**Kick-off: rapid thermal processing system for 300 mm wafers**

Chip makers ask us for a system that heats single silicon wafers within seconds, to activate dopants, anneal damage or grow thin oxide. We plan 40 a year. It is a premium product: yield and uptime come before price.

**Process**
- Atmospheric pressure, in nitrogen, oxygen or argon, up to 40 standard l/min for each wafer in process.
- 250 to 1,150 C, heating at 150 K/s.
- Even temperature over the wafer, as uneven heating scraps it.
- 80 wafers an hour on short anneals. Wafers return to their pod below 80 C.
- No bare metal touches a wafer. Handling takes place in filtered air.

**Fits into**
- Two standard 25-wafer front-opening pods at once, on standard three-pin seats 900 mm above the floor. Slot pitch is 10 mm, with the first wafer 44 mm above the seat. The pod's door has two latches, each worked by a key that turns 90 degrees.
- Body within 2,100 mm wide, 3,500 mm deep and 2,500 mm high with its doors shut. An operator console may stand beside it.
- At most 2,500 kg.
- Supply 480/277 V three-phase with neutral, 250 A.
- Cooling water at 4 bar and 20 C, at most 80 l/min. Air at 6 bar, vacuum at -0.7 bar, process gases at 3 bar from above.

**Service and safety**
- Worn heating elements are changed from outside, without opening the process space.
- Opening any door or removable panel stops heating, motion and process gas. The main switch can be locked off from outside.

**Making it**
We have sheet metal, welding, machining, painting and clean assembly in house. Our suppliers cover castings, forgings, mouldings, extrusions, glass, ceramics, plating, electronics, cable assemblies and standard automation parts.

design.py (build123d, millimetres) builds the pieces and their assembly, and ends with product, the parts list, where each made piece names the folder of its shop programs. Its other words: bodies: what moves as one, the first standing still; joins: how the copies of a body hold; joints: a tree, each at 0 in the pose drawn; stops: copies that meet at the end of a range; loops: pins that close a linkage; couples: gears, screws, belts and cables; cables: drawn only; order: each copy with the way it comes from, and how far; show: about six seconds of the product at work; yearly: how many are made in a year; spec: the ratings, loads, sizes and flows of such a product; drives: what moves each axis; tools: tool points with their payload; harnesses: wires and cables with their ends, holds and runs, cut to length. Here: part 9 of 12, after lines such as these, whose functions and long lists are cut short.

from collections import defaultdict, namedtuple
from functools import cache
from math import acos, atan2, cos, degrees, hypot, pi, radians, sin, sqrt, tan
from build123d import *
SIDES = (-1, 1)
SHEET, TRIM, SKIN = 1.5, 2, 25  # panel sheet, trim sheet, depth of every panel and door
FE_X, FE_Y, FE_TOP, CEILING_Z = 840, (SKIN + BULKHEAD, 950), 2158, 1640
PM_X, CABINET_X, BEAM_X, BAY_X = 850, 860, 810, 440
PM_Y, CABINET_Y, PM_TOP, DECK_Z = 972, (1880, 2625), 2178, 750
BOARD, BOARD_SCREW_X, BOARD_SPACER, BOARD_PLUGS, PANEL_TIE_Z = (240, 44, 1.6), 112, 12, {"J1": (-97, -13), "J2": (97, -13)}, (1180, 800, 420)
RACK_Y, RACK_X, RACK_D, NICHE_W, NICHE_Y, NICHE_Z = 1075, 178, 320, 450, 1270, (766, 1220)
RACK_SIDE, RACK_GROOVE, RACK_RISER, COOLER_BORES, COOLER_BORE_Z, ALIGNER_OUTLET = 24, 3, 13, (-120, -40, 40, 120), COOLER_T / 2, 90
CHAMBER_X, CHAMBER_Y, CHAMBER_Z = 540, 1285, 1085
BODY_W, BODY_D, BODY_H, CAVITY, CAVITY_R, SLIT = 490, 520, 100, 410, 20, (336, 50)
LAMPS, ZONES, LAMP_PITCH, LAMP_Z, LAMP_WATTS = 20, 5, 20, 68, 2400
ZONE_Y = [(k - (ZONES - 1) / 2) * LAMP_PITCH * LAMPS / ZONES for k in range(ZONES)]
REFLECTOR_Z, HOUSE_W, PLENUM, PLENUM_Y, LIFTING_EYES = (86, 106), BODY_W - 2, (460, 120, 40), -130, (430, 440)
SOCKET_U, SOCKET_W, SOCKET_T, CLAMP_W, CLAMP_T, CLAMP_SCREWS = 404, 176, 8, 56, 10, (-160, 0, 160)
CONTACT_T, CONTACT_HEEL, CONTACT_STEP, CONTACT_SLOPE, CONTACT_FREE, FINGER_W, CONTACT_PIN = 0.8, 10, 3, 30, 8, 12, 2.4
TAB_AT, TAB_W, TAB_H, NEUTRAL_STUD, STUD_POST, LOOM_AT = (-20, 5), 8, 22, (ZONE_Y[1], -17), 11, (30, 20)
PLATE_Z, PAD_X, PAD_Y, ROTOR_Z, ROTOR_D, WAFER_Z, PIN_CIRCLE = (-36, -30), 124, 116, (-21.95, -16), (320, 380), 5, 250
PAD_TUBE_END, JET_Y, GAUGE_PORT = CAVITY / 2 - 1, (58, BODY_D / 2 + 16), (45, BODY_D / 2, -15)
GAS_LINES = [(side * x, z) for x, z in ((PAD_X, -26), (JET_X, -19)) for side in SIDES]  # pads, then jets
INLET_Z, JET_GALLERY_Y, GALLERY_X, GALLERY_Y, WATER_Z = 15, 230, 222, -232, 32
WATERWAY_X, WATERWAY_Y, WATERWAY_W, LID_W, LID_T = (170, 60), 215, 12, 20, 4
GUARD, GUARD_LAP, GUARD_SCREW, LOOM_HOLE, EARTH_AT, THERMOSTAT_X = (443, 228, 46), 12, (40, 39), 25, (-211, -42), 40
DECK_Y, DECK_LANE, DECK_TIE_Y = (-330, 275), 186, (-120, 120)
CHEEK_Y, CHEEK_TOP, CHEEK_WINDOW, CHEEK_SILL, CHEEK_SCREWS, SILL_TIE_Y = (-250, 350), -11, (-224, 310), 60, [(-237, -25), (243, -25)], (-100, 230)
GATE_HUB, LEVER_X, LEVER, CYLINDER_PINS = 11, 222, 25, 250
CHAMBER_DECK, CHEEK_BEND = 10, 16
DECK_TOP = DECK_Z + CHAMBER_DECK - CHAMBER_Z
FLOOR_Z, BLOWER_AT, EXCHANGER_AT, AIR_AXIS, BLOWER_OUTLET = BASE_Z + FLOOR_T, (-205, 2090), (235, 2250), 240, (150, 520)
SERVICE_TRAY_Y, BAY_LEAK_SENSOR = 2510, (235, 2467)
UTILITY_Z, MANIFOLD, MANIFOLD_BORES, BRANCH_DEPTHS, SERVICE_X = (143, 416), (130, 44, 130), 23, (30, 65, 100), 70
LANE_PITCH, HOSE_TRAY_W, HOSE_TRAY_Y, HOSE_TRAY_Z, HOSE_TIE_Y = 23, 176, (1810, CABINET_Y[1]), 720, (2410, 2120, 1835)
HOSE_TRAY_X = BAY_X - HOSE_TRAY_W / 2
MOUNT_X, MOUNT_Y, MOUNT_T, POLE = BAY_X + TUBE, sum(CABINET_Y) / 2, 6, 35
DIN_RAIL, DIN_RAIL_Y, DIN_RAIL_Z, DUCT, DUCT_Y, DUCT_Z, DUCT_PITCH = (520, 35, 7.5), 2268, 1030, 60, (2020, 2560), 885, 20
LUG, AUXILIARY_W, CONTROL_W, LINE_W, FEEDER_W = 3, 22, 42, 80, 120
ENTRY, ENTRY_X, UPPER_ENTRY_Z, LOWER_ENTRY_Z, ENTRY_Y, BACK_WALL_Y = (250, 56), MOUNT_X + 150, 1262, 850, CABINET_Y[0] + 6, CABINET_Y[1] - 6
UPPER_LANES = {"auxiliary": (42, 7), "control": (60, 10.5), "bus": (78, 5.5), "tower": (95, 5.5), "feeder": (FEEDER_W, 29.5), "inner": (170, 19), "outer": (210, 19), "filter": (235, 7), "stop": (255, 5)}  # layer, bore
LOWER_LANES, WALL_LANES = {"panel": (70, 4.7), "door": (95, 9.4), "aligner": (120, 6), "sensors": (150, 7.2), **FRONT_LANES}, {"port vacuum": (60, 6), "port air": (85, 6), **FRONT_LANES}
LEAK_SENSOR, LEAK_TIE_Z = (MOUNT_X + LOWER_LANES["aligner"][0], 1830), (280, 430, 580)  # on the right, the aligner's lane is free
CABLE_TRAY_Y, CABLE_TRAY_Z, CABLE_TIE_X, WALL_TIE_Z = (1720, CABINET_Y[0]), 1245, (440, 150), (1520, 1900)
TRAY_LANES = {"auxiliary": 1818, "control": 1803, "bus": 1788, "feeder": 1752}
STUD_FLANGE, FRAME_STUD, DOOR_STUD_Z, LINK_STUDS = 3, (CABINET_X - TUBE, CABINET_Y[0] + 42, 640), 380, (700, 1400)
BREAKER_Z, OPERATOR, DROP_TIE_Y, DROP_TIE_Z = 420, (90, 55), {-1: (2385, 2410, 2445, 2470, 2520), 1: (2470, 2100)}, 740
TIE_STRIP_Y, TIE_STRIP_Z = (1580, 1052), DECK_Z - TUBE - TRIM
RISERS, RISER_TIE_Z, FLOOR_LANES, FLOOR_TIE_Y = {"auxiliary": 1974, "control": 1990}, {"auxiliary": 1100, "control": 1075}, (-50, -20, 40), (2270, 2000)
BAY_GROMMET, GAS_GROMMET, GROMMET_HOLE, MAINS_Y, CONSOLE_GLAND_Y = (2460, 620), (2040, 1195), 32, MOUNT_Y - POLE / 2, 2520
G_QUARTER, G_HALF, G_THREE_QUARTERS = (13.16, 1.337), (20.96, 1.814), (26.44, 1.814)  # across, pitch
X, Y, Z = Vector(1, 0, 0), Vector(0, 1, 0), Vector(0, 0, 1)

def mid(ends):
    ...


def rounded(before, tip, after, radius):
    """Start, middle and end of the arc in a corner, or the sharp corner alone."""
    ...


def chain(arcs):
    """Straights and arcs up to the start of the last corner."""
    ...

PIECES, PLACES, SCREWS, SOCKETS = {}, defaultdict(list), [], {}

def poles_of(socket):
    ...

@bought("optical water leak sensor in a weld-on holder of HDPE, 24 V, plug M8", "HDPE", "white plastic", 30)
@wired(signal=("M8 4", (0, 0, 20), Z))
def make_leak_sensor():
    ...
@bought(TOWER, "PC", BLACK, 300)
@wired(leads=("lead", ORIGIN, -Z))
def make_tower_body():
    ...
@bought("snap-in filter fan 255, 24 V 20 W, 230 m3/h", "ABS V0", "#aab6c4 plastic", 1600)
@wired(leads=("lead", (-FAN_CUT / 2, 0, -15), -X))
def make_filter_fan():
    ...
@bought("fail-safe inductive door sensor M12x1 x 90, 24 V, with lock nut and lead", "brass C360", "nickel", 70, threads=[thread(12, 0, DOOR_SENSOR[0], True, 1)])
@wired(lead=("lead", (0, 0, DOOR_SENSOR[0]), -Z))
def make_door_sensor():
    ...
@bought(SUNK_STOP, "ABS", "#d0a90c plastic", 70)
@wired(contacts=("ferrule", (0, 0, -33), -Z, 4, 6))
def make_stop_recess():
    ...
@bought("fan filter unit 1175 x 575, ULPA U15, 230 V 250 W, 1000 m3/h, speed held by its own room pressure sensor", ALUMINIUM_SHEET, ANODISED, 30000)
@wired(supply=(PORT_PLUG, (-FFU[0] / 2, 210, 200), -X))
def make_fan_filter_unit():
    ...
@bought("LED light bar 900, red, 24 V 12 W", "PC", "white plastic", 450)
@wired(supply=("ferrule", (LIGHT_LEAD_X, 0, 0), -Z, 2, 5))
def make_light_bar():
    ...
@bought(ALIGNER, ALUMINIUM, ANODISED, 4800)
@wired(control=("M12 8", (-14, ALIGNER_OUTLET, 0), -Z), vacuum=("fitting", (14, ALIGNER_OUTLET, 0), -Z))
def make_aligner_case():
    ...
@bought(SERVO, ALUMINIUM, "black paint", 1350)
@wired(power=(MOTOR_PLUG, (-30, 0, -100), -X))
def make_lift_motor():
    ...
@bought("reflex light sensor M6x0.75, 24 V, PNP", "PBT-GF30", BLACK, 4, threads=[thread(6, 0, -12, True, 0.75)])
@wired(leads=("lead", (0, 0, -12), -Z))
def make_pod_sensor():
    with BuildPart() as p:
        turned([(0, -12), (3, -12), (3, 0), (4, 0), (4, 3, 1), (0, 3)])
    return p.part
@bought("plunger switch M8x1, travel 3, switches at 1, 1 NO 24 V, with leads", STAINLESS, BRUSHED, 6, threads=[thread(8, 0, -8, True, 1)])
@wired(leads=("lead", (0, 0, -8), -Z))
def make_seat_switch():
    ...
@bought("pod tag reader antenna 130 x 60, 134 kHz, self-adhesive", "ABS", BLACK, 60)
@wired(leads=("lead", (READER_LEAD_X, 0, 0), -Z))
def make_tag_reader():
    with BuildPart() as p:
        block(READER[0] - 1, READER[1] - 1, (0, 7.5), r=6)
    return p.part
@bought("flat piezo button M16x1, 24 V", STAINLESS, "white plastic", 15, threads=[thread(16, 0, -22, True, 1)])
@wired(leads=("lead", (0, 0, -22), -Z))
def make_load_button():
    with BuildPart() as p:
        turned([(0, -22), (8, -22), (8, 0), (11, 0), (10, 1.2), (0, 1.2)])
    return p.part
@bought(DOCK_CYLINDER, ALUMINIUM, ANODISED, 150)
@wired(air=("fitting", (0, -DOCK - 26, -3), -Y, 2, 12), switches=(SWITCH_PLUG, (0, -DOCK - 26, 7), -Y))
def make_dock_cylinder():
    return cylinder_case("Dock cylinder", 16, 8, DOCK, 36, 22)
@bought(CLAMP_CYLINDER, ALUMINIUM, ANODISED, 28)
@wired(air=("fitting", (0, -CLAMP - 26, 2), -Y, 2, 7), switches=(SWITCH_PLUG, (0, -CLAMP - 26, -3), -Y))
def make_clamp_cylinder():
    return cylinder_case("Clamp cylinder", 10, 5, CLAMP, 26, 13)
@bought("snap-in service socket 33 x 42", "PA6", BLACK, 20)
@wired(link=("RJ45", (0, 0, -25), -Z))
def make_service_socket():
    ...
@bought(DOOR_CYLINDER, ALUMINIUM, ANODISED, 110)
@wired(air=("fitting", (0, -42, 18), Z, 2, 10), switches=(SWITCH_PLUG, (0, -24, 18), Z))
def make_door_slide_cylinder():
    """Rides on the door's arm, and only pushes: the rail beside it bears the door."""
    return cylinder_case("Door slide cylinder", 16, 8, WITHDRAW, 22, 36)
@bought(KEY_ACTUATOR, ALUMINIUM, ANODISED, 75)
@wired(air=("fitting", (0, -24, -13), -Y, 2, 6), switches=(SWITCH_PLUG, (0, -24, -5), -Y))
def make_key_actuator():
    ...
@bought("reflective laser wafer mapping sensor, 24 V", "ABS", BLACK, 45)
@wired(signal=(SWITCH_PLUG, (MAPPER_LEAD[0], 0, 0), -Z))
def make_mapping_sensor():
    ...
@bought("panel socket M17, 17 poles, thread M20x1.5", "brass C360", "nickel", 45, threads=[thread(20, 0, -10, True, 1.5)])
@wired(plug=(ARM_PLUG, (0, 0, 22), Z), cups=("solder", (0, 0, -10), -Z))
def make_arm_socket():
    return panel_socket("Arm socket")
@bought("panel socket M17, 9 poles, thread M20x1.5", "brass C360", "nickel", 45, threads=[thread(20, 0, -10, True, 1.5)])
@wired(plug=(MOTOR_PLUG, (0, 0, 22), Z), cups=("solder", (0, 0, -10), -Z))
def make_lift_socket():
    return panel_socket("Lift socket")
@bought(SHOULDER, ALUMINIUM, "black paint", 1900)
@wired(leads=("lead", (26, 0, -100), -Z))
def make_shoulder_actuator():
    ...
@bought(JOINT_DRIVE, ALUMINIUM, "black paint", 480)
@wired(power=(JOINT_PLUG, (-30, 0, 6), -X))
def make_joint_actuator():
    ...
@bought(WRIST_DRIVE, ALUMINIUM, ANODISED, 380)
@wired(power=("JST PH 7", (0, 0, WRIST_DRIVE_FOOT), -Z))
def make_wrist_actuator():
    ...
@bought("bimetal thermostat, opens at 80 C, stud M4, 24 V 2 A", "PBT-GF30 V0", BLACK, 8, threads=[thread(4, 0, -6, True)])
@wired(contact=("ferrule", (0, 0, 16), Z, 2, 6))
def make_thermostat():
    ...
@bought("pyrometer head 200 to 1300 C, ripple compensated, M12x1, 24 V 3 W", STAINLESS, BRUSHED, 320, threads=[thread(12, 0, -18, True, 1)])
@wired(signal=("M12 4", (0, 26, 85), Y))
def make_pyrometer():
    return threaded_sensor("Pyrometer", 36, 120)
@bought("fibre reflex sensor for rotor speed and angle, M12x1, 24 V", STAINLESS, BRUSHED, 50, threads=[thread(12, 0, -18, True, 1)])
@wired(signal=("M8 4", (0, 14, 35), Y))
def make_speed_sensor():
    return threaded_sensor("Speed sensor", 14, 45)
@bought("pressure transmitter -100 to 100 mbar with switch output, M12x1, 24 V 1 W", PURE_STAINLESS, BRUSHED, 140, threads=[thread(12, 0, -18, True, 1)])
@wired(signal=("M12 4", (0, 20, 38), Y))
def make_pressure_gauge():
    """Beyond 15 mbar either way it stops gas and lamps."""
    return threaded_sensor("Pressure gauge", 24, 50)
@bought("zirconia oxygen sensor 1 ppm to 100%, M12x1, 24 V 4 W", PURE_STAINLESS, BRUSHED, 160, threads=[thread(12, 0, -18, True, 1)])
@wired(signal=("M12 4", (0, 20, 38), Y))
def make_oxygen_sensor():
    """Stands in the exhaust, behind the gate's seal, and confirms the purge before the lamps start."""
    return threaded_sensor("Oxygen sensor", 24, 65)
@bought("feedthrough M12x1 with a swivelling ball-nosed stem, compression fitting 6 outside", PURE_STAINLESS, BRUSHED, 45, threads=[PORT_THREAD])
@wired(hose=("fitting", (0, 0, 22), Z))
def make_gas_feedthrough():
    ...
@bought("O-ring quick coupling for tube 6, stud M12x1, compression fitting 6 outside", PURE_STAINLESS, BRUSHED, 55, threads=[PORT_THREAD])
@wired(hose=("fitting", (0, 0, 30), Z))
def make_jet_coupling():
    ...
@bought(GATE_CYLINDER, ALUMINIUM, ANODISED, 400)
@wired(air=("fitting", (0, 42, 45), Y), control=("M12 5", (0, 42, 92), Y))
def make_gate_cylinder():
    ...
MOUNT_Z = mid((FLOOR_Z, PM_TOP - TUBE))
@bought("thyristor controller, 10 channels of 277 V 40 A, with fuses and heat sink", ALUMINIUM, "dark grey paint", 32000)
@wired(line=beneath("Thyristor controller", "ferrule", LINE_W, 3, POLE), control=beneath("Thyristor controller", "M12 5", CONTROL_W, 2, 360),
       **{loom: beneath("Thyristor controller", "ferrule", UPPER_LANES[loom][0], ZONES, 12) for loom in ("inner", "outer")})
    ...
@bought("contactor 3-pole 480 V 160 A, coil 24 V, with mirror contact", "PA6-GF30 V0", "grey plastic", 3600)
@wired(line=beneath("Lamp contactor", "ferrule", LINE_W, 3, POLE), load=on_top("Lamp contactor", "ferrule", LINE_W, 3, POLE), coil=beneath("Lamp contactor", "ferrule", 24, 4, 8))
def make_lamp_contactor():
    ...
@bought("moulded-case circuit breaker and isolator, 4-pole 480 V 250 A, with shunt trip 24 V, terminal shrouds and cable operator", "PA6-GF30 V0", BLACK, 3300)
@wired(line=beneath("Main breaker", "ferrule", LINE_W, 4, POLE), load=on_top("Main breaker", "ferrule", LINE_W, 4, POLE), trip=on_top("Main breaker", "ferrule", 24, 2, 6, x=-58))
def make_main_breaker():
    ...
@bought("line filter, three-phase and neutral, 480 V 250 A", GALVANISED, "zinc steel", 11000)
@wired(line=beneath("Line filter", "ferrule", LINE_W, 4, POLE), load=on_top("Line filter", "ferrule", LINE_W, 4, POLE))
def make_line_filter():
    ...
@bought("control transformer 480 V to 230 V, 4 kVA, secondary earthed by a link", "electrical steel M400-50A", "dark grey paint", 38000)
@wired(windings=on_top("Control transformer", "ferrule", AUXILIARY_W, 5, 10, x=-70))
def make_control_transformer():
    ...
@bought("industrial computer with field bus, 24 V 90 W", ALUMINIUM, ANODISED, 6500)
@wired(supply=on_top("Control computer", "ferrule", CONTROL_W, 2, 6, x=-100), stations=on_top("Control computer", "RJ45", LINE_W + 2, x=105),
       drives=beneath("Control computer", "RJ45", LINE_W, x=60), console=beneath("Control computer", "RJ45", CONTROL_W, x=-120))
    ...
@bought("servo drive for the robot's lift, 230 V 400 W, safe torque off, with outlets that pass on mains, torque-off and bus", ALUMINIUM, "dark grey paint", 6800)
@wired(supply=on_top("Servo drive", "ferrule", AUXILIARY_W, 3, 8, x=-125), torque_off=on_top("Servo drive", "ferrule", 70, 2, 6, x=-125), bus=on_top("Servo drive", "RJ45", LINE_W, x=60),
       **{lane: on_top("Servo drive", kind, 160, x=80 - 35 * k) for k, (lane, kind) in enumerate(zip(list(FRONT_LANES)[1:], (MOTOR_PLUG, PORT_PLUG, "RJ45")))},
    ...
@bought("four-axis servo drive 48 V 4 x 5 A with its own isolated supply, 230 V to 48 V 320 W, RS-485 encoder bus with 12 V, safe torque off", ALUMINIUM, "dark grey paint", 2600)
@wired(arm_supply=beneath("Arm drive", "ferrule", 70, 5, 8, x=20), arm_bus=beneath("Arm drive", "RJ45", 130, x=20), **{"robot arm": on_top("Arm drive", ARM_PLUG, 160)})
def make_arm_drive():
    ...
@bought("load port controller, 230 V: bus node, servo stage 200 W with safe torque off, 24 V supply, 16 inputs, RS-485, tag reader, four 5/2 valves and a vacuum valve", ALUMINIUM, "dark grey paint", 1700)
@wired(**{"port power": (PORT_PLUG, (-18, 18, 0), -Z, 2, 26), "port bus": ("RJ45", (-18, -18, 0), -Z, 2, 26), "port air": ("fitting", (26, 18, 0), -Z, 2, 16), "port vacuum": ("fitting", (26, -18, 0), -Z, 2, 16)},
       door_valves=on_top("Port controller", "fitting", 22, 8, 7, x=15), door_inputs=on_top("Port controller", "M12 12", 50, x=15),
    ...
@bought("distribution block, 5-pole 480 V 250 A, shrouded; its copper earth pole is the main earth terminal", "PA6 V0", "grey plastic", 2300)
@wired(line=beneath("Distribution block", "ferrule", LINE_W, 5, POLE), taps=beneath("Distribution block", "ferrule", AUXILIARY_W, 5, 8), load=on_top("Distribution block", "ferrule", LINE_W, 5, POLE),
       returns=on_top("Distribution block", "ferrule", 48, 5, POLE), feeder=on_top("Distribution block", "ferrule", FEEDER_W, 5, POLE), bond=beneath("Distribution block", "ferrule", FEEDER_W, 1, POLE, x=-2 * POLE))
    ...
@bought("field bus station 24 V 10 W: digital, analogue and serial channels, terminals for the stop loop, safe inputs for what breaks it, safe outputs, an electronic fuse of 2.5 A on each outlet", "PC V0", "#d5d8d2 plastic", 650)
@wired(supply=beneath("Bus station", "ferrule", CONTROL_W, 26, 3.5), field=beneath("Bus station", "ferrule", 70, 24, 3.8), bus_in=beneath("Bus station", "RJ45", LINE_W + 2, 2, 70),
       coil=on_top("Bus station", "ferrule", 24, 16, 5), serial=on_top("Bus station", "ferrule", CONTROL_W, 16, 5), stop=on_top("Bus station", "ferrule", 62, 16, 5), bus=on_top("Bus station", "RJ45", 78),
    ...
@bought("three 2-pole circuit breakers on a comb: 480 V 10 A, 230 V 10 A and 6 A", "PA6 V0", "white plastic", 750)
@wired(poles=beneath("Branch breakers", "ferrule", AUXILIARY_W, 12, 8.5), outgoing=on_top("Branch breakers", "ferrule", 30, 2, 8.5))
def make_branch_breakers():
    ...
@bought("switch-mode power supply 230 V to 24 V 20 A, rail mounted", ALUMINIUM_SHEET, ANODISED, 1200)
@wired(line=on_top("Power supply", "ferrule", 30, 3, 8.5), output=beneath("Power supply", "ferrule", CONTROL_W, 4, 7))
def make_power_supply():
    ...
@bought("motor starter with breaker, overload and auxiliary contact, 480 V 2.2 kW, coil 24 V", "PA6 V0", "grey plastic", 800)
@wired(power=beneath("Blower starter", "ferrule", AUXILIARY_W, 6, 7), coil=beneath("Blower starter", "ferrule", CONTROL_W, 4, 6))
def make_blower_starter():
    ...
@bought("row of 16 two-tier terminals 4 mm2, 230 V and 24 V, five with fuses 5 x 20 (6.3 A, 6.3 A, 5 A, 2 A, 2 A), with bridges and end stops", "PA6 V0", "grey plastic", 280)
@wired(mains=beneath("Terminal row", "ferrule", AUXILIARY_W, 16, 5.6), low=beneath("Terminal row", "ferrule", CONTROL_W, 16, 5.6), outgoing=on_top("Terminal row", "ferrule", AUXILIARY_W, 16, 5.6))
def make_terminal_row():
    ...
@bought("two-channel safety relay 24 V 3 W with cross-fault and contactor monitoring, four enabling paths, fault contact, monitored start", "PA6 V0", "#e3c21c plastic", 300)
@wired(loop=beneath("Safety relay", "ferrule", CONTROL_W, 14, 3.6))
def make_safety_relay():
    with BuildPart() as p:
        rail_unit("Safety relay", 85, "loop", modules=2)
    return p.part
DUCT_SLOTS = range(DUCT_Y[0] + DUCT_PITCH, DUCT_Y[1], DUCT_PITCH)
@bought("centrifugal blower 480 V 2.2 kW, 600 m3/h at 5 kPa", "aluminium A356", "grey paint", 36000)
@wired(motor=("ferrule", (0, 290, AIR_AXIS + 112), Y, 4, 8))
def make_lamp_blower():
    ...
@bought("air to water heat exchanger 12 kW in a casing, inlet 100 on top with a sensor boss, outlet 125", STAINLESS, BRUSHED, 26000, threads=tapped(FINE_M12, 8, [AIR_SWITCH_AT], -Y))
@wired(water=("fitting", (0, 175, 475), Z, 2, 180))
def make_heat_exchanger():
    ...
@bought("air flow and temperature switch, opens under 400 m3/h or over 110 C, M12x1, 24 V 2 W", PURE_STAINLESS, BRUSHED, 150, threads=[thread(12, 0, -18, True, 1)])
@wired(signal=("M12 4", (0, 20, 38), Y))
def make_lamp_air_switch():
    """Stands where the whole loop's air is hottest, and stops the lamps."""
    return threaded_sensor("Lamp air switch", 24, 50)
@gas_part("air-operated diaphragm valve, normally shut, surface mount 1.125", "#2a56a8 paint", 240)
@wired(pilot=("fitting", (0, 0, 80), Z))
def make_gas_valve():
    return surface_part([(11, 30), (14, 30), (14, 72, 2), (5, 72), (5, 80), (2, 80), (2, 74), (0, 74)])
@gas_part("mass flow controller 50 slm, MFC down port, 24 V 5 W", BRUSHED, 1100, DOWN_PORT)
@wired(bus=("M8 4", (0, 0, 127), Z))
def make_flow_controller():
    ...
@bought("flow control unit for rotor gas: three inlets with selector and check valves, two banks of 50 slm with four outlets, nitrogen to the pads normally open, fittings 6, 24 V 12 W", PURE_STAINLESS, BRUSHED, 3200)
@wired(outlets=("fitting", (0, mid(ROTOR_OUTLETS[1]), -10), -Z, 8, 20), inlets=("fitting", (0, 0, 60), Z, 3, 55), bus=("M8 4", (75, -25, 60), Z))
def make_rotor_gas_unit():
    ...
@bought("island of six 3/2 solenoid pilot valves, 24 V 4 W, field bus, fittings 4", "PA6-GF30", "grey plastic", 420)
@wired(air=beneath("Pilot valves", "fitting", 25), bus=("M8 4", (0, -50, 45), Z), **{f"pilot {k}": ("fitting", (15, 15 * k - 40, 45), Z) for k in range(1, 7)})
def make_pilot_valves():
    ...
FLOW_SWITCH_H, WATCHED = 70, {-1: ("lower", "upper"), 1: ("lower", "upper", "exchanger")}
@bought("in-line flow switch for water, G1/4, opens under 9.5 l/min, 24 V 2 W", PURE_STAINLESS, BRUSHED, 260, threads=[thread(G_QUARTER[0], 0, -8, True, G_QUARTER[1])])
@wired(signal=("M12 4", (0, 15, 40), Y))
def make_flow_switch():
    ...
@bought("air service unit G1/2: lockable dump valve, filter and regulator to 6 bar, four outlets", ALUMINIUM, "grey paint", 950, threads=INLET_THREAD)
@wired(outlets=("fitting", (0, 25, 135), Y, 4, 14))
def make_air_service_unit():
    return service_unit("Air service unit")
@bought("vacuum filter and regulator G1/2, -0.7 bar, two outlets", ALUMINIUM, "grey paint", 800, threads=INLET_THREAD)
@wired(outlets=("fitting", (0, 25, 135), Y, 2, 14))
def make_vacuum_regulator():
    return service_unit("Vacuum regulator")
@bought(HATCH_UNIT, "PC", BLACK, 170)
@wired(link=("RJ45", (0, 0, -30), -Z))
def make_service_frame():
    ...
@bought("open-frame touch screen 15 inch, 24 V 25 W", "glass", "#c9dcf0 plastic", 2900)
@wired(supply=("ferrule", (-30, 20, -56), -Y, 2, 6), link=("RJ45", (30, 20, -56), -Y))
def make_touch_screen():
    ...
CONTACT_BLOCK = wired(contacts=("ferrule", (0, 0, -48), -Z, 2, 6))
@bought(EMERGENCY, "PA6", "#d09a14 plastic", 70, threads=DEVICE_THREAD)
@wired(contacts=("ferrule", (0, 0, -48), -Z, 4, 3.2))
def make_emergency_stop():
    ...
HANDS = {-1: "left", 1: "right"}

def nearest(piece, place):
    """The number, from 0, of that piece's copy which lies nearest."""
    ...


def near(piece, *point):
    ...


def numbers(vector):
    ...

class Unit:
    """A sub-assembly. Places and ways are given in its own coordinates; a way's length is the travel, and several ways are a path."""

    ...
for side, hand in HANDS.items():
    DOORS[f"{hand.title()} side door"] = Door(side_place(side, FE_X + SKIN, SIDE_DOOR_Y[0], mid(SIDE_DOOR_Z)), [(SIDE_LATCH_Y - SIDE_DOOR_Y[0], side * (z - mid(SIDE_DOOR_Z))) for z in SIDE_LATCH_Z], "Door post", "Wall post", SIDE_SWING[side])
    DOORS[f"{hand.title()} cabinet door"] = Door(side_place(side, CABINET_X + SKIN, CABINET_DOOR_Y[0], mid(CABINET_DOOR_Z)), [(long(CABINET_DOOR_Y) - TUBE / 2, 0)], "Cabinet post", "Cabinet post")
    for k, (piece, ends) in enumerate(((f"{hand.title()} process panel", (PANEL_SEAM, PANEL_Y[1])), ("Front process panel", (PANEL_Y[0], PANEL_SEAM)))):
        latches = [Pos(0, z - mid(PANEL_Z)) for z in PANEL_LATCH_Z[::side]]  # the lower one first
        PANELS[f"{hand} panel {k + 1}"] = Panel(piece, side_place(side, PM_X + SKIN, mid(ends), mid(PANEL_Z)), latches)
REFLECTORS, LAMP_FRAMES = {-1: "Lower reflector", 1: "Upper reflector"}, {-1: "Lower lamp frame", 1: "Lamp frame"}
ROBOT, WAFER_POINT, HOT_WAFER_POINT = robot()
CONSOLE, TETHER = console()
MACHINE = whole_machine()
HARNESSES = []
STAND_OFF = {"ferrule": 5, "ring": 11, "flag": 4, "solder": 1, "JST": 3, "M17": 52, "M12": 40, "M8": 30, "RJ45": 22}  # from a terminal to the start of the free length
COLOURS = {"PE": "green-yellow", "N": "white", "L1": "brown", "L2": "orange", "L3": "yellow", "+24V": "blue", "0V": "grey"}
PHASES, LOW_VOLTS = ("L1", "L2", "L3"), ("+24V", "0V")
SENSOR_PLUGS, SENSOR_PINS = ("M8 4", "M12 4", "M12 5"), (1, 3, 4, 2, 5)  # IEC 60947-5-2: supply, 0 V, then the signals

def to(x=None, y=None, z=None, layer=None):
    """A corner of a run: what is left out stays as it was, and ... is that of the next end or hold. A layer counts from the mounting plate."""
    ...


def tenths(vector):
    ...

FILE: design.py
class Harness:
    """Its holds and corners are given as on the right; side -1 mirrors them. bend: the radius that the fitter gives the corners."""

    def __init__(self, name, bend, after, side=1):
        self.bend, self.side, self.starts, self.nets = bend, side, {}, defaultdict(list)
        self.words = defaultdict(list, name=name.capitalize(), after=after, ends={}, holds={})
        HARNESSES.append(self.words)

    def mirrored(self, point):
        return point if isinstance(point, Vector) else Vector(self.side * point[0], *point[1:])

    def end(self, name, copy, kind, point, out, **words):
        point = self.mirrored(point)
        self.words["ends"][name] = {**({"on": copy} if copy else {}), "by": kind, "at": numbers(point), "out": numbers(out), **words}
        self.starts[name] = point + out * STAND_OFF.get(kind.split()[0], 0)
        return name

    def socket(self, name, copy, row, first=0, count=1, order=(), **words):
        """An end on poles of a bought unit, which are counted from the front, or from the left; order: its nets from pin 1 on."""
        self.nets[name] += order
        piece, _, number = copy.rpartition("-")
        unit, socket = Unit(name, PLACES[piece][int(number) - 1]), SOCKETS[piece][row]
        poles = sorted((Vector(unit.point(*pole)) for pole in poles_of(socket)), key=lambda pole: (round(pole.Y), pole.X))[first:first + count]
        if socket.kind == "fitting" and count > 1:
            words["pitch"] = socket.pitch
        if socket.kind == "ferrule":
            words["pins"] = {str(k): numbers(pole) for k, pole in enumerate(poles, 1)}
        return self.end(name, copy, socket.kind, (poles[0] + poles[-1]) / 2, Vector(unit.way(socket.out)), row=unit.way(Y if socket.out.X else X), **words)

    def lug(self, name, point, out):
        """A ring lug on the earth stud that lies nearest."""
        number = nearest("Earth stud", Pos(self.mirrored(point)))
        stud = Plane(PLACES["Earth stud"][number])
        return self.end(name, f"Earth stud-{number + 1}", "ring M8", stud.origin + stud.z_dir * STUD_FLANGE, out.normalized(), row=numbers(stud.z_dir))

    def header(self, name, copy, ref):
        """A plug on the back of an indicator board."""
        self.words["ends"][name] = {"board": copy, "ref": ref}
        self.starts[name] = (PLACES["Indicator board"][int(copy[-1]) - 1] * Pos(*BOARD_PLUGS[ref], -10)).position
        return name

    def port(self, name, copy, point, out):
        """A hose's fitting in a G1/4 port; its shoulder bears on the rim."""
        centre = self.mirrored(point)
        self.end(name, copy, "fitting", centre + X * G_QUARTER[0] / 2, out, pins={"1": numbers(centre)})
        self.starts[name] = centre
        return name

    def hold(self, point, along, **words):
        """tie= or by= names the copy that holds; with neither it is a breakout."""
        name = f"h{len(self.words['holds']) + 1}"
        self.starts[name] = self.mirrored(point)
        self.words["holds"][name] = {**words, "at": numbers(self.starts[name]), "along": numbers(along)}
        return name

    def stretch(self, start, turns, finish, bend):
        """The free length between two ends or holds, and the points along its bends."""
        tips, goal = [self.starts[start]], self.starts[finish]
        for turn in turns:
            signs = (1 if isinstance(turn, Vector) else self.side, 1, 1)
            tips.append(Vector(*(was if given is None else final if given is ... else sign * given for given, was, final, sign in zip(turn, tips[-1], goal, signs))))
        tips.append(goal)
        arcs = []
        for k, (before, tip, after) in enumerate(zip(tips, tips[1:], tips[2:])):
            room = min((tip - before).length / (2 if k else 1), (after - tip).length / (2 if k < len(turns) - 1 else 1))
            angle = (before - tip).get_angle(after - tip)
            arcs.append(rounded(before, tip, after, min(bend, 0.98 * room * tan(radians(angle) / 2)) if angle < 178 else 0))
        path = chain([tips[:1], *arcs, tips[-1:]])
        return [round(path.length + 1), *(tenths(point) for arc in arcs for point in arc)]

    def run(self, start, *way, bend=None, **words):
        """Ends, holds and corners in turn."""
        via, turns = [start], []
        for item in way:
            if isinstance(item, str):
                via += [*self.stretch(start, turns, item, bend or self.bend), item]
                start, turns = item, []
            else:
                turns.append(item)
        self.words["runs"].append({"via": via, **words})
        return start

    def pin(self, end, net):
        """Nets take the pins in turn, but for the standard order of a sensor's plug."""
        if net not in self.nets[end]:
            self.nets[end].append(net)
        k = self.nets[end].index(net)
        return str(SENSOR_PINS[k] if self.words["ends"].get(end, {}).get("by") in SENSOR_PLUGS else k + 1)

    def wires(self, a, b, size, amps, *nets):
        self.words["wires"] += [[net, f"{a}.{self.pin(a, net)}", f"{b}.{self.pin(b, net)}", f"{size} {COLOURS.get(net.split()[0], 'black')}", amps] for net in nets]

    def cable(self, a, b, kind, d, amps=0, *nets):
        cores = [[net, self.pin(a, net), self.pin(b, net), COLOURS.get(net.split()[0], "black"), amps] for net in nets]
        self.words["cables"].append({"kind": kind, "d": d, "from": a, "to": b, **({"cores": cores} if cores else {})})

    def entry(self, lane):
        """The hold in a cabinet's cable entry."""
        piece, lanes, z = ("Upper cable entry", UPPER_LANES, UPPER_ENTRY_Z) if lane in UPPER_LANES else ("Lower cable entry", LOWER_LANES, LOWER_ENTRY_Z)
        return self.hold((MOUNT_X + lanes[lane][0], ENTRY_Y, z), Y, by=self.own(piece))

    def own(self, piece):
        """That piece's copy on this side."""
        return near(piece, self.side * MOUNT_X, MOUNT_Y, MOUNT_Z)

    def across(self, lane, d, **words):
        """From the right cabinet's entry along the cable tray to the left one's; gives both holds."""
        y, z, entries = TRAY_LANES[lane], CABLE_TRAY_Z + d / 2, {}
        for self.side in SIDES:
            entries[self.side] = self.entry(lane)
        ties = [self.hold((x, y, z), X, tie="Cable tray-1") for x in (*CABLE_TIE_X, *(-x for x in CABLE_TIE_X[::-1]))]
        self.run(entries[1], to(y=y), to(x=CABLE_TIE_X[0] + 20, z=z), *ties, to(x=-CABLE_TIE_X[0] - 20), to(x=..., z=...), entries[-1], **words)
        return entries


WIRED, PIPED = "@right switchboard", "@utility panel"  # the steps after which cabinets are wired and hoses are laid
TAP_WIRE = "6 mm2 600 V"  # ahead of a branch's breaker: short, in the duct, and good for over a tenth of the main breaker's current
WATER_HOSE, AIR_HOSE, GAS_HOSE, PILOT_HOSE, BUS_CABLE = ("PU hose 12x9", 12), ("PU hose 6x4", 6), ("PFA hose 6x4", 6), ("PU hose 4x2.5", 4), ("Cat6", 5.5)


def lay_mains():
    h = Harness("mains", 45, WIRED)
    column = MOUNT_X + LINE_W, MAINS_Y
    fork = h.run(h.end("supply", None, "open", (*column, 20), Z), h.hold((*column, FLOOR_Z + 15), Z, by="Mains gland-1"), h.hold((*column, 205), Z))
    h.run(fork, h.socket("breaker", "Main breaker-1", "line", 0, 4), dressed=True)
    h.run(fork, to(z=255), to(y=2120, z=300), to(z=850), to(y=..., z=915), h.socket("earth", "Distribution block-2", "line"), dressed=True)
    h.wires("supply", "breaker", "95 mm2 silicone 600 V", 200, "N", *PHASES)
    h.wires("supply", "earth", "50 mm2 flex 600 V", 0, "PE")
    links = [("breaker to filter", ("Main breaker-1", "load", 0), ("Line filter-1", "line", 0), 95, 200, ("N", *PHASES)),
             ("filter to block", ("Line filter-1", "load", 0), ("Distribution block-2", "line", 1), 95, 200, ("N", *PHASES))]
    for k, hand in enumerate(HANDS.values(), 1):
        links += [(f"{hand} contactor feed", (f"Distribution block-{k}", "load", 2), (f"Lamp contactor-{k}", "line", 0), 50, 140, PHASES),
                  (f"{hand} thyristor feed", (f"Lamp contactor-{k}", "load", 0), (f"Thyristor controller-{k}", "line", 0), 50, 140, [f"{net} {hand}" for net in PHASES])]
    for name, a, b, size, amps, nets in links:
        h = Harness(name, 45, WIRED)
        h.run(h.socket("a", *a, len(nets)), h.socket("b", *b, len(nets)), dressed=True)
        h.wires("a", "b", f"{size} mm2 silicone 600 V", amps, *nets)
    h = Harness("feeder", 105, WIRED)
    for h.side, entry in h.across("feeder", UPPER_LANES["feeder"][1], cover="ties").items():
        h.run(entry, to(y=...), h.socket(HANDS[h.side], h.own("Distribution block"), "feeder", 0, 5), dressed=True)
    h.wires("right", "left", "25 mm2 flex 600 V", 0, "PE")
    h.wires("right", "left", "50 mm2 silicone 600 V", 140, "N", *PHASES)


def lay_earths():
    """Both frames and both cabinet doors have earths of their own; a door's hangs in a loop along the hinge."""
    post, door = (FRAME_STUD[0] - STUD_FLANGE, *FRAME_STUD[1:]), (CABINET_X + SKIN, CABINET_Y[0], DOOR_STUD_Z)
    from_block = lambda h: (h.socket("a", h.own("Distribution block"), "bond"), to(z=920), to(x=760), to(y=2060, z=860), to(x=785, y=1960, z=780))
    h = Harness("process frame earth", 35, WIRED)
    h.run(*from_block(h), to(x=post[0] - (720 - post[2]) / 4, y=..., z=720), h.lug("b", post, Z * 4 - X), dressed=True)
    h.wires("a", "b", "35 mm2 flex 600 V", 0, "PE")
    h = Harness("front frame earth", 35, "@front end")
    h.run(h.lug("a", (PM_X, PM_Y, LINK_STUDS[1]), Z), to(z=1460), to(x=..., y=..., z=1550), h.lug("b", (LINK_STUDS[0], FE_Y[1], CEILING_Z), -Z), dressed=True)
    h.wires("a", "b", "10 mm2 flex 600 V", 0, "PE")
    for side, hand in HANDS.items():
        h = Harness(f"{hand} door earth", 30, f"@{hand} cabinet door", side)
        start = h.lug("a", post, -Z) if side > 0 else h.run(*from_block(h), to(x=..., y=..., z=720), h.hold(post, Z, by="tape", on=near("Cabinet post", *h.mirrored(post))), dressed=True)
        h.run(start, to(z=600), to(x=785, y=1980, z=550), to(x=850, y=2000, z=490), to(x=..., y=..., z=430), h.lug("b", door, Z))
        h.wires("a", "b", "6 mm2 flex 600 V", 0, "PE")


def lay_loom(side, end):
    """In each socket box lie the five zones of one bank, the neutral of the other, and the earth of box and chamber; its bush grips the loom."""
    lane, hand = "outer" if end == side else "inner", HANDS[side]
    h = Harness(f"{hand} {lane} lamp loom", 55, WIRED, side)
    wall, (layer, d), (out, high) = Vector(side * CHAMBER_X + end * BODY_W / 2, CHAMBER_Y, CHAMBER_Z), UPPER_LANES[lane], LOOM_AT
    spot = lambda y, z=high, x=out: wall + (end * x, y, end * z)
    forks, flag = [h.hold(spot(y + 38), Y) for y in ZONE_Y], (TAB_AT[1] + CONTACT_T / 2, SOCKET_T + TAB_H - 4)
    for k, y in enumerate(ZONE_Y):
        tab = h.end(f"zone{k + 1}", near("Zone contact", *spot(y)), "flag 8", spot(y + TAB_AT[0] + TAB_W / 2, *flag), Y, amps=50, mm2=6)
        h.run(tab, spot(y, *flag), spot(y + 24), forks[k], bend=24, dressed=True)
        h.wires("thyristors", tab, "6 mm2 silicone 600 V", 35, f"{hand} {lane} zone {k + 1}")
    stud = spot(*NEUTRAL_STUD, SOCKET_T + CONTACT_T + STUD_POST)
    h.end("neutral", near("Terminal stud", *stud), "ring M6", stud, (Y + Z * end).normalized(), row=[end, 0, 0], mm2=25)  # tubular lug 25-6
    h.run("neutral", spot(NEUTRAL_STUD[0] + high - NEUTRAL_STUD[1]), forks[-3], dressed=True)
    lug, bush = spot(*EARTH_AT, TRIM), spot(GUARD[0] / 2)
    h.end("earth", near("Cap screw M5x12", *lug), "ring M5", lug, Z * end, row=[end, 0, 0])
    h.run("earth", lug + Vector(3, 0, 37) * end, spot(EARTH_AT[0]), forks[0], bend=20)
    h.wires("block", "earth", "6 mm2 silicone 600 V", 0, "PE")
    tie, fork = h.hold((MOUNT_X + layer, mid(CABLE_TRAY_Y), CABLE_TRAY_Z + d / 2), Y, tie="Cable tray-1"), h.hold((MOUNT_X + layer, 1940, UPPER_ENTRY_Z), Y)
    h.run(*forks, h.hold(bush, Y, by=near("Loom bush", *bush)), to(y=1575), to(z=...), to(x=..., y=1650), tie, h.entry(lane), fork, cover="ties")
    h.run(fork, to(y=...), h.socket("thyristors", h.own("Thyristor controller"), lane, 0, ZONES), bend=150, cover="ties")
    row, dip = ("load", to(y=2075, z=1200, layer=130)) if lane == "inner" else ("returns", to(y=2050, z=1170, layer=170))
    h.run(fork, to(y=1980), dip, to(x=..., y=2090), to(y=...), h.socket("block", h.own("Distribution block"), row, 0, 2), bend=35, dressed=True)
    h.wires("block", "neutral", "25 mm2 silicone 600 V", 70, "N")


def on_plate_tie(h, y, z, d):
    """Comes down to a bridge in the mounting plate."""
    return to(x=..., y=..., z=z + 40), h.hold((MOUNT_X + d / 2, y, z), Z, tie=f"{HANDS[h.side].title()} mounting plate-1"), to(z=z - 40)


def duct_trunk(h, entry, lane, layer, slots):
    """From a cable entry down the plate and along the duct; gives a breakout before each of the slots."""
    holds = [h.hold((MOUNT_X + layer, y - 26, DUCT_Z), Y) for y in sorted({DUCT_SLOTS[1], *slots})]
    h.run(entry, to(y=...), to(z=1200), *on_plate_tie(h, RISERS[lane], RISER_TIE_Z[lane], UPPER_LANES[lane][1]), to(x=..., z=960), to(z=...), holds[0], dressed=True, cover="sleeve")
    h.run(*holds, **{"in": h.own("Wiring duct")})
    return dict(zip(slots[::-1], holds[::-1]))


def tap(h, fork, slot, *way):
    """Leaves the duct through a slot, up to a unit on the rail or down."""
    rise = 1 if h.starts[way[-1]].Z > DUCT_Z else -1
    h.run(fork, to(y=slot), to(z=DUCT_Z + rise * 50), *way, **({"dressed": True} if rise > 0 else {"cover": "sleeve"}))


def lay_auxiliary_power():
    """480 V to transformer and blower; 230 V to the 24 V supply and across to the servo drive."""
    h = Harness("auxiliary power", 24, PIPED)
    entries, heavy, light, secondary = h.across("auxiliary", UPPER_LANES["auxiliary"][1], cover="ties"), "2.5 mm2 600 V", "1.5 mm2 600 V", ("L 230", "N 230")
    forks = duct_trunk(h, entries[1], "auxiliary", AUXILIARY_W, (2220, 2340, 2380))
    tap(h, forks[2220], 2220, h.socket("right_taps", "Distribution block-2", "taps", 0, 4, order=(*PHASES, "PE")))
    tap(h, forks[2340], 2340, h.socket("primary", "Branch breakers-1", "poles", 0, 4))
    tap(h, forks[2380], 2380, h.socket("transformer", "Control transformer-1", "windings", 0, 5))
    tap(h, forks[2380], 2400, h.socket("secondary", "Branch breakers-1", "poles", 6, 4))
    h.wires("right_taps", "primary", TAP_WIRE, 8.5, "L1", "L2")
    h.wires("primary", "transformer", light, 8.5, "L1 fused", "L2 fused")
    h.wires("transformer", "secondary", heavy, 10, *secondary)
    h.wires("right_taps", "transformer", heavy, 0, "PE")
    h.side = -1
    y, z = BAY_GROMMET
    forks = duct_trunk(h, entries[-1], "auxiliary", AUXILIARY_W, (2220, 2340, 2380, 2420))
    tap(h, forks[2220], 2220, h.socket("left_taps", "Distribution block-1", "taps", 0, 5, order=(*PHASES, "PE", "PE 230")))
    tap(h, forks[2340], 2340, h.socket("starter", "Blower starter-1", "power", 0, 6))
    tap(h, forks[2380], 2380, *on_plate_tie(h, DROP_TIE_Y[-1][0], DROP_TIE_Z, 7), to(x=..., z=515), to(y=...), h.socket("servo", "Servo drive-1", "supply", 0, 3))
    tap(h, forks[2420], 2420, h.socket("terminals", "Terminal row-1", "mains", 6, 3))
    tap(h, forks[2420], 2440, *on_plate_tie(h, DROP_TIE_Y[-1][2], DROP_TIE_Z, 8), to(y=y - 6, z=z, layer=28), to(x=BAY_X), to(x=300, y=2440, z=...), to(x=...), h.socket("blower", "Lamp blower-1", "motor", 0, 4))
    h.wires("secondary", "terminals", light, 7, "L 230 fused", "N 230 fused")
    h.wires("left_taps", "terminals", heavy, 0, "PE 230")
    h.wires("terminals", "servo", light, 5.5, "L 230 fused", "N 230 fused", "PE 230")
    h.wires("left_taps", "starter", TAP_WIRE, 4, *PHASES)
    h.wires("starter", "blower", light, 4, "L1 blower", "L2 blower", "L3 blower")
    h.wires("left_taps", "blower", light, 0, "PE")
    h = Harness("supply feed", 24, WIRED)
    fork = h.run(h.socket("a", "Branch breakers-1", "outgoing", 0, 2), to(z=...), h.hold((MOUNT_X + 30, 2430, 1145), Y), dressed=True)
    h.run(h.socket("earth", "Distribution block-2", "load"), to(z=1130), to(z=1185, layer=14), to(y=2340), to(x=..., y=2390, z=...), fork, dressed=True)
    h.run(fork, to(y=...), h.socket("b", "Power supply-1", "line", 0, 3), dressed=True)
    h.wires("a", "b", light, 2.5, "L supply", "N supply")
    h.wires("earth", "b", light, 0, "PE")


def lay_control():
    """24 V by fused branches; the stop loop's two channels, the contactors' feedback and the safety relay's paths; the water sensors."""
    h = Harness("control wiring", 24, PIPED)
    entries, (y, z), supply, signal, thin = h.across("control", UPPER_LANES["control"][1], cover="ties"), BAY_GROMMET, "1.5 mm2", "0.5 mm2", "0.34 mm2"
    for h.side, slots in ((1, (2060, 2100, y)), (-1, (2060, 2300, 2340, 2400, 2420, y, 2500))):
        hand, forks = HANDS[h.side], duct_trunk(h, entries[h.side], "control", CONTROL_W, slots)
        tap(h, forks[2060], 2060, h.socket(hand, h.own("Bus station"), "supply", 3 * (h.side > 0), 20 if h.side > 0 else 26))
        water = h.hold((*BAY_LEAK_SENSOR, 530), Z)
        tap(h, forks[y], y, *on_plate_tie(h, DROP_TIE_Y[1][0], DROP_TIE_Z, 6), to(y=y + 7, z=z, layer=24), to(x=...), water)
        for half, depth in zip(WATCHED[h.side], BRANCH_DEPTHS):
            switch = h.socket(f"{hand}_{half}_flow", near("Flow switch", h.side * HOSE_TRAY_X, CABINET_Y[1] - depth, 0), "signal", keyed="length")
            h.run(water, to(z=490), to(y=..., z=410), to(z=...), switch)
            h.wires(hand, switch, thin, 0.1, "+24V sensors", "0V sensors", f"{hand} {half} water flow")
        if h.side > 0:
            h.run(water, to(z=...), to(y=...), h.socket("air", "Lamp air switch-1", "signal", keyed="length"), cover="sleeve")
            h.wires(hand, "air", thin, 0.1, "+24V sensors", "0V sensors", "lamp air flows", "lamp air cool")
            h.run(water, h.socket("leak", "Leak sensor-2", "signal"))
            h.wires(hand, "leak", thin, 0.03, "+24V leak", "0V leak", "service tray dry")
            tap(h, forks[y], 2480, h.socket("supply", "Power supply-1", "output", 1, 2))
            tap(h, forks[2100], 2100, *on_plate_tie(h, DROP_TIE_Y[1][1], DROP_TIE_Z, 5), to(x=..., z=550), to(y=...), h.socket("trip", "Main breaker-1", "trip", 0, 2))
    tap(h, forks[2300], 2300, h.socket("computer", "Control computer-1", "supply", 0, 2))
    tap(h, forks[2340], 2340, h.socket("starter", "Blower starter-1", "coil", 0, 4))
    tap(h, forks[2400], 2400, *on_plate_tie(h, DROP_TIE_Y[-1][1], DROP_TIE_Z, 5), to(z=515, x=...), to(y=...), h.socket("servo", "Servo drive-1", "torque_off", 0, 2))
    tap(h, forks[2420], 2420, h.socket("terminals", "Terminal row-1", "low", 2, 12))
    tap(h, forks[2500], 2500, h.socket("relay", "Safety relay-1", "loop", 0, 14))
    foot = MOUNT_X + CONTROL_W, CONSOLE_GLAND_Y
    fork = h.hold((*foot, 400), Z)
    tap(h, forks[2500], CONSOLE_GLAND_Y, *on_plate_tie(h, DROP_TIE_Y[-1][4], DROP_TIE_Z, 8), to(x=..., z=520), fork)
    h.run(h.socket("screen_link", "Control computer-1", "console"), to(z=490), to(y=...), fork, bend=35)
    h.run(fork, h.hold((*foot, FLOOR_Z + 10), Z, by="Console gland-1"), h.end("console", None, "open", (*foot, 20), Z, fitted_in_place=True), cover="sleeve")  # under the raised floor to console and chiller
    h.wires("supply", "terminals", "4 mm2", 16, *LOW_VOLTS)
    for name, size, amps, branch in (("left", supply, 5, "A"), ("right", supply, 5, "E"), ("computer", "0.75 mm2", 3.8, "B"), ("console", "0.75 mm2", 1.2, "C"), ("relay", signal, 1, "D")):
        h.wires("terminals", name, size, amps, *(f"{net} {branch}" for net in LOW_VOLTS))
    for name, channels, stations in (("stop loop", "AB", ("relay", "left", "right", "console", "relay")), ("enable lamps and gas", "AB", ("relay", "left", "right")), ("contactors open", "M", ("relay", "left", "right", "relay"))):
        for k, pair in enumerate(zip(stations, stations[1:]), 1):
            h.wires(*pair, thin, 0.1, *(f"{name} {channel}{k}" for channel in channels))
    h.wires("relay", "trip", signal, 1, "trip breaker", "0V trip")
    h.wires("left", "starter", signal, 0.2, "blower on", "0V coil", "blower runs in", "blower runs out")
    h.wires("relay", "servo", signal, 0.1, "torque on A", "torque on B")
    h.wires("left", "console", thin, 0.1, *CONSOLE_SIGNALS, "water on", "0V water")
    h.cable("screen_link", "console", *BUS_CABLE)

def lay_bus():
    for name, a, b in (("station bus", ("Control computer-1", "stations"), ("Bus station-1", "bus_in", 1)), ("drive bus", ("Control computer-1", "drives"), ("Servo drive-1", "bus"))):
        h = Harness(name, 35, WIRED)
        h.run(h.socket("a", *a), h.socket("b", *b))
        h.cable("a", "b", *BUS_CABLE)
    for row, poles, kind in (("arm_supply", 5, FRONT_LINES["port power"]), ("arm_bus", 1, BUS_CABLE)):
        h = Harness(row.replace("_", " drive "), 45, WIRED)
        h.run(h.socket("a", "Servo drive-1", row, 0, poles), to(z=175), to(y=...), h.socket("b", "Arm drive-1", row, 0, poles))
        h.cable("a", "b", *kind)
    h = Harness("cross bus", 35, WIRED)
    for h.side, entry in h.across("bus", BUS_CABLE[1]).items():
        h.run(entry, to(y=...), h.socket(HANDS[h.side], h.own("Bus station"), "bus"))
    h.cable("left", "right", *BUS_CABLE)


def lay_station(side):
    """A bus station's leads to contactor, thyristors, side stop button and the chamber's sensors and gate valve."""
    hand = HANDS[side]
    h = Harness(f"{hand} contactor coil", 20, WIRED, side)
    station = h.own("Bus station")
    h.run(h.socket("a", station, "coil", 12, 4), to(z=1270), to(y=...), h.socket("b", h.own("Lamp contactor"), "coil", 0, 4), dressed=True)
    h.wires("a", "b", "0.75 mm2", 0.6, f"{hand} contactor on", "0V", f"{hand} mirror in", f"{hand} mirror out")
    h = Harness(f"{hand} thyristor control", 35, WIRED, side)
    h.run(h.socket("a", station, "serial", 8, 4), h.socket("b", h.own("Thyristor controller"), "control"))
    h.cable("a", "b", "4x0.25 screened cable", 5.3, 0.5, *LOW_VOLTS, f"{hand} lamps A", f"{hand} lamps B")
    h = Harness(f"{hand} side stop", 20, PIPED, side)
    h.run(h.socket("a", station, "stop", 0, 4), to(z=1130), to(x=...), to(z=...), h.entry("stop"), to(y=...), to(z=...), h.socket("b", h.own("Stop recess"), "contacts", 0, 4))
    h.cable("a", "b", "4x0.34 cable", 5, 0.1, *(f"{hand} stop {channel} {way}" for channel in "AB" for way in ("in", "out")))

    h, middle = Harness(f"{hand} chamber sensors", 25, WIRED, side), Vector(side * CHAMBER_X, CHAMBER_Y, CHAMBER_Z - REFLECTOR_Z[1] - SOCKETS["Pyrometer"]["signal"].middle[2])
    spot, lane, sill, thin = lambda *point: middle + Vector(*point), BODY_W / 2 - 3, CHAMBER_Z + DECK_TOP + CHEEK_SILL - 5 - middle.Z, "0.34 mm2 PTFE"
    front, rear = (h.hold(spot(lane, y, sill), Y, tie=h.own("Chamber deck")) for y in SILL_TIE_Y)
    heads, joined, last_fork = [h.hold(spot(x, 110), X) for x in (15, 150)], [h.hold(spot(lane - 3, y, sill), Y) for y in (90, 185)], h.hold(spot(200, 350), Y)
    h.run(h.socket("gate", near("Gate cylinder", *middle), "control"), spot(LEVER_X, -200), spot(lane, -140, sill), front, *joined, rear, spot(lane, 255, sill), spot(200, 320), last_fork,
          spot(200, 385), to(x=..., y=1700), to(y=1820, z=...), h.entry("sensors"), to(y=1950), to(x=..., y=...), h.socket("station", station, "field", 0, 20), cover="ties")
    h.run(*heads, spot(200, 110), spot(lane - 8, 135, sill), joined[1])
    for k, (x, fork) in enumerate(((-115, heads[0]), (-20, heads[0]), (115, heads[1])), 1):
        h.run(h.socket(f"pyrometer{k}", near("Pyrometer", *spot(x, 0)), "signal", keyed="length"), to(y=...), fork)
        h.wires("station", f"pyrometer{k}", thin, 0.13, *(f"{net} {(k + 1) // 2}" for net in LOW_VOLTS), f"{hand} pyrometer {k}")
    h.run(h.socket("speed", near("Speed sensor", *middle), "signal"), to(y=CHAMBER_Y + 40), to(x=..., z=...), joined[0])
    h.wires("station", "speed", thin, 0.05, "+24V 2", "0V 2", f"{hand} rotor speed")
    pair, gauge = h.hold(spot(-THERMOSTAT_X, 305, 60), Z), h.hold(spot(GAUGE_PORT[0] + 28, 305, 25), X)
    h.run(pair, to(z=...), gauge, spot(200, 305, 10), last_fork)
    for level, way in zip(SIDES, ("in", "out")):
        h.run(h.socket(f"thermostat_{way}", near("Thermostat", middle.X, middle.Y, CHAMBER_Z + level), "contact", 0, 2), to(y=...), pair, dressed=True)
        h.wires("station", f"thermostat_{way}", thin, 0.1, f"{hand} thermostat {way}")
    h.wires("thermostat_in", "thermostat_out", thin, 0.1, f"{hand} thermostat link")
    h.run(h.socket("pressure", near("Pressure gauge", *middle), "signal", keyed="length"), to(z=...), gauge)
    inboard = [front] if side < 0 else [h.hold(spot(-lane, SILL_TIE_Y[0], sill), Y, tie=h.own("Chamber deck")), spot(-lane, 110, sill), spot(-160, 110), heads[0]]
    h.run(h.socket("oxygen", near("Oxygen sensor", *middle), "signal", keyed="length"), to(z=middle.Z), to(y=CHAMBER_Y - 200), spot(-side * lane, -140, sill), *inboard, cover="sleeve")
    for name, signals in (("pressure", ("pressure good", "pressure")), ("oxygen", ("oxygen low", "oxygen"))):
        h.wires("station", name, thin, 0.2, "+24V 4", "0V 4", *(f"{hand} {net}" for net in signals))
    h.wires("station", "gate", thin, 0.1, "+24V 3", "0V 3", f"{hand} gate valve", f"{hand} gate open", f"{hand} gate shut")


def on_hose_tray(h, lane, d, stations=HOSE_TIE_Y):
    """Rises through the tray's window, and is tied along a lane, -3 to 3 outward."""
    x, z = HOSE_TRAY_X + lane * LANE_PITCH, HOSE_TRAY_Z + d / 2
    return to(x=x, z=z), *(h.hold((x, y, z), Y, tie=near("Hose tray", h.side * x, 0, z)) for y in stations)


def under_deck_rail(h, x, d, strip=0):
    return h.hold((x, TIE_STRIP_Y[strip], TIE_STRIP_Z - d / 2), Y, tie=f"Tie strip-{strip + 1}")


def lay_water(side):
    """Each half of a chamber is one circuit through body and reflector; the third branch feeds the rack on the left and the exchanger on the right."""
    hand, face = HANDS[side], CHAMBER_Y + BODY_D / 2

    def hose(name, gallery, branch):
        h = Harness(f"{name} {'return' if gallery < 0 else 'supply'} hose", 50, "@front end" if name == "rack" else PIPED, side)
        h.cable("a", "b", *WATER_HOSE)
        mouth, watched = h.mirrored((HOSE_TRAY_X + gallery * MANIFOLD_BORES, CABINET_Y[1] - BRANCH_DEPTHS[branch], mid(UTILITY_Z) + MANIFOLD[1] / 2)), gallery < 0 and branch < len(WATCHED[side])
        h.port("a", near("Flow switch" if watched else "Water manifold", *mouth), mouth + Z * FLOW_SWITCH_H * watched, Z)
        return h

    for level, mirror_plate in REFLECTORS.items():
        name = f"{hand} {mirror_plate.split()[0]} water"
        ports = {-1: ("Chamber body", GALLERY_X, CHAMBER_Z + level * WATER_Z), 1: (mirror_plate, WATERWAY_X[0], CHAMBER_Z + level * mid(REFLECTOR_Z))}
        for gallery, (piece, x, z) in ports.items():
            h = hose(name, gallery, level > 0)
            h.run("a", to(z=430), *on_hose_tray(h, gallery * (1 + (level > 0)), WATER_HOSE[1]), to(y=1745 + 15 * level), to(x=..., z=...), h.port("b", h.own(piece), (CHAMBER_X - x, face, z), Y))
        h = Harness(f"{name} link hose", 50, PIPED, side)
        a, b = (h.starts[h.port(end, h.own(piece), (CHAMBER_X + x, face, z), Y)] for end, (piece, x, z) in zip("ab", ports.values()))
        bulge = (a - b).normalized() * 16
        h.run("a", a + Y * 20, a + bulge + Y * 140, b - bulge + Y * 140, b + Y * 20, "b")
        h.cable("a", "b", *WATER_HOSE)
    for gallery in SIDES:
        h = hose("exchanger" if side > 0 else "rack", gallery, 2)
        if side > 0:
            h.run("a", to(z=690), to(x=..., y=...), h.socket("b", "Heat exchanger-1", "water", gallery > 0))
        else:
            port = Vector(-gallery * (RACK_X + RACK_RISER), RACK_Y, NICHE_Z[0])
            h.run("a", to(z=400), *on_hose_tray(h, 3 * gallery, WATER_HOSE[1]), to(y=1780), to(y=1660, z=...), under_deck_rail(h, HOSE_TRAY_X + 3 * gallery * LANE_PITCH, WATER_HOSE[1]),
                  to(y=1440), to(x=..., y=1200), to(y=...), h.port("b", near("Rack side", *port), port, -Z))


def lay_leak_sensor():
    h, d = Harness("leak sensor cable", 35, PIPED), LOWER_LANES["aligner"][1]
    ties = [h.hold((LEAK_SENSOR[0], ENTRY_Y - d / 2, z), Z, tie=h.own("Cabinet front wall")) for z in LEAK_TIE_Z[::-1]]
    h.run(h.socket("a", h.own("Bus station"), "field", 21, 3), to(z=820), to(x=..., y=1960, z=...), h.entry("aligner"), to(y=1810), to(z=740), to(y=..., z=650), *ties,
          to(z=262), to(y=..., z=214), h.socket("b", "Leak sensor-1", "signal"))
    h.cable("a", "b", "3x0.34 screened cable", d, 0.03, *LOW_VOLTS, "tray dry")


def lay_gas_and_air(side):
    """The chamber's own gas to the rotor's pads and jets; air to the gate."""
    hand, d = HANDS[side], AIR_HOSE[1]
    for k, (x, z) in enumerate(sorted(GAS_LINES)):
        h = Harness(f"{hand} rotor gas hose {k + 1}", 30, PIPED, side)
        feedthrough = near("Gas feedthrough" if abs(x) == PAD_X else "Jet coupling", side * (CHAMBER_X + x), CHAMBER_Y, CHAMBER_Z + z)
        h.run(h.socket("a", "Rotor gas unit-1", "outlets", 4 + k if side > 0 else 3 - k), to(y=1790 + 10 * k), to(x=...), to(y=1620, z=...), h.socket("b", feedthrough, "hose"))
        h.cable("a", "b", *GAS_HOSE)
    h, lane = Harness(f"{hand} gate air hose", 25, PIPED, side), 3 * (side > 0)
    ties = [h.hold((CHAMBER_X + side * DECK_LANE, CHAMBER_Y + y, DECK_Z + CHAMBER_DECK + d / 2), Y, tie=h.own("Chamber deck")) for y in DECK_TIE_Y[::-1]]
    h.run(h.socket("a", "Air service unit-1", "outlets", lane), to(z=360 - 10 * side), to(x=..., z=None if side > 0 else 640), *on_hose_tray(h, lane, d), to(y=1780), to(y=1600, z=...), *[to(x=...)] * (side > 0), *ties,
          to(y=1095), to(y=1070, z=...), to(x=..., y=1040), h.socket("b", near("Gate cylinder", side * CHAMBER_X, 0, 0), "air"))
    h.cable("a", "b", *AIR_HOSE)
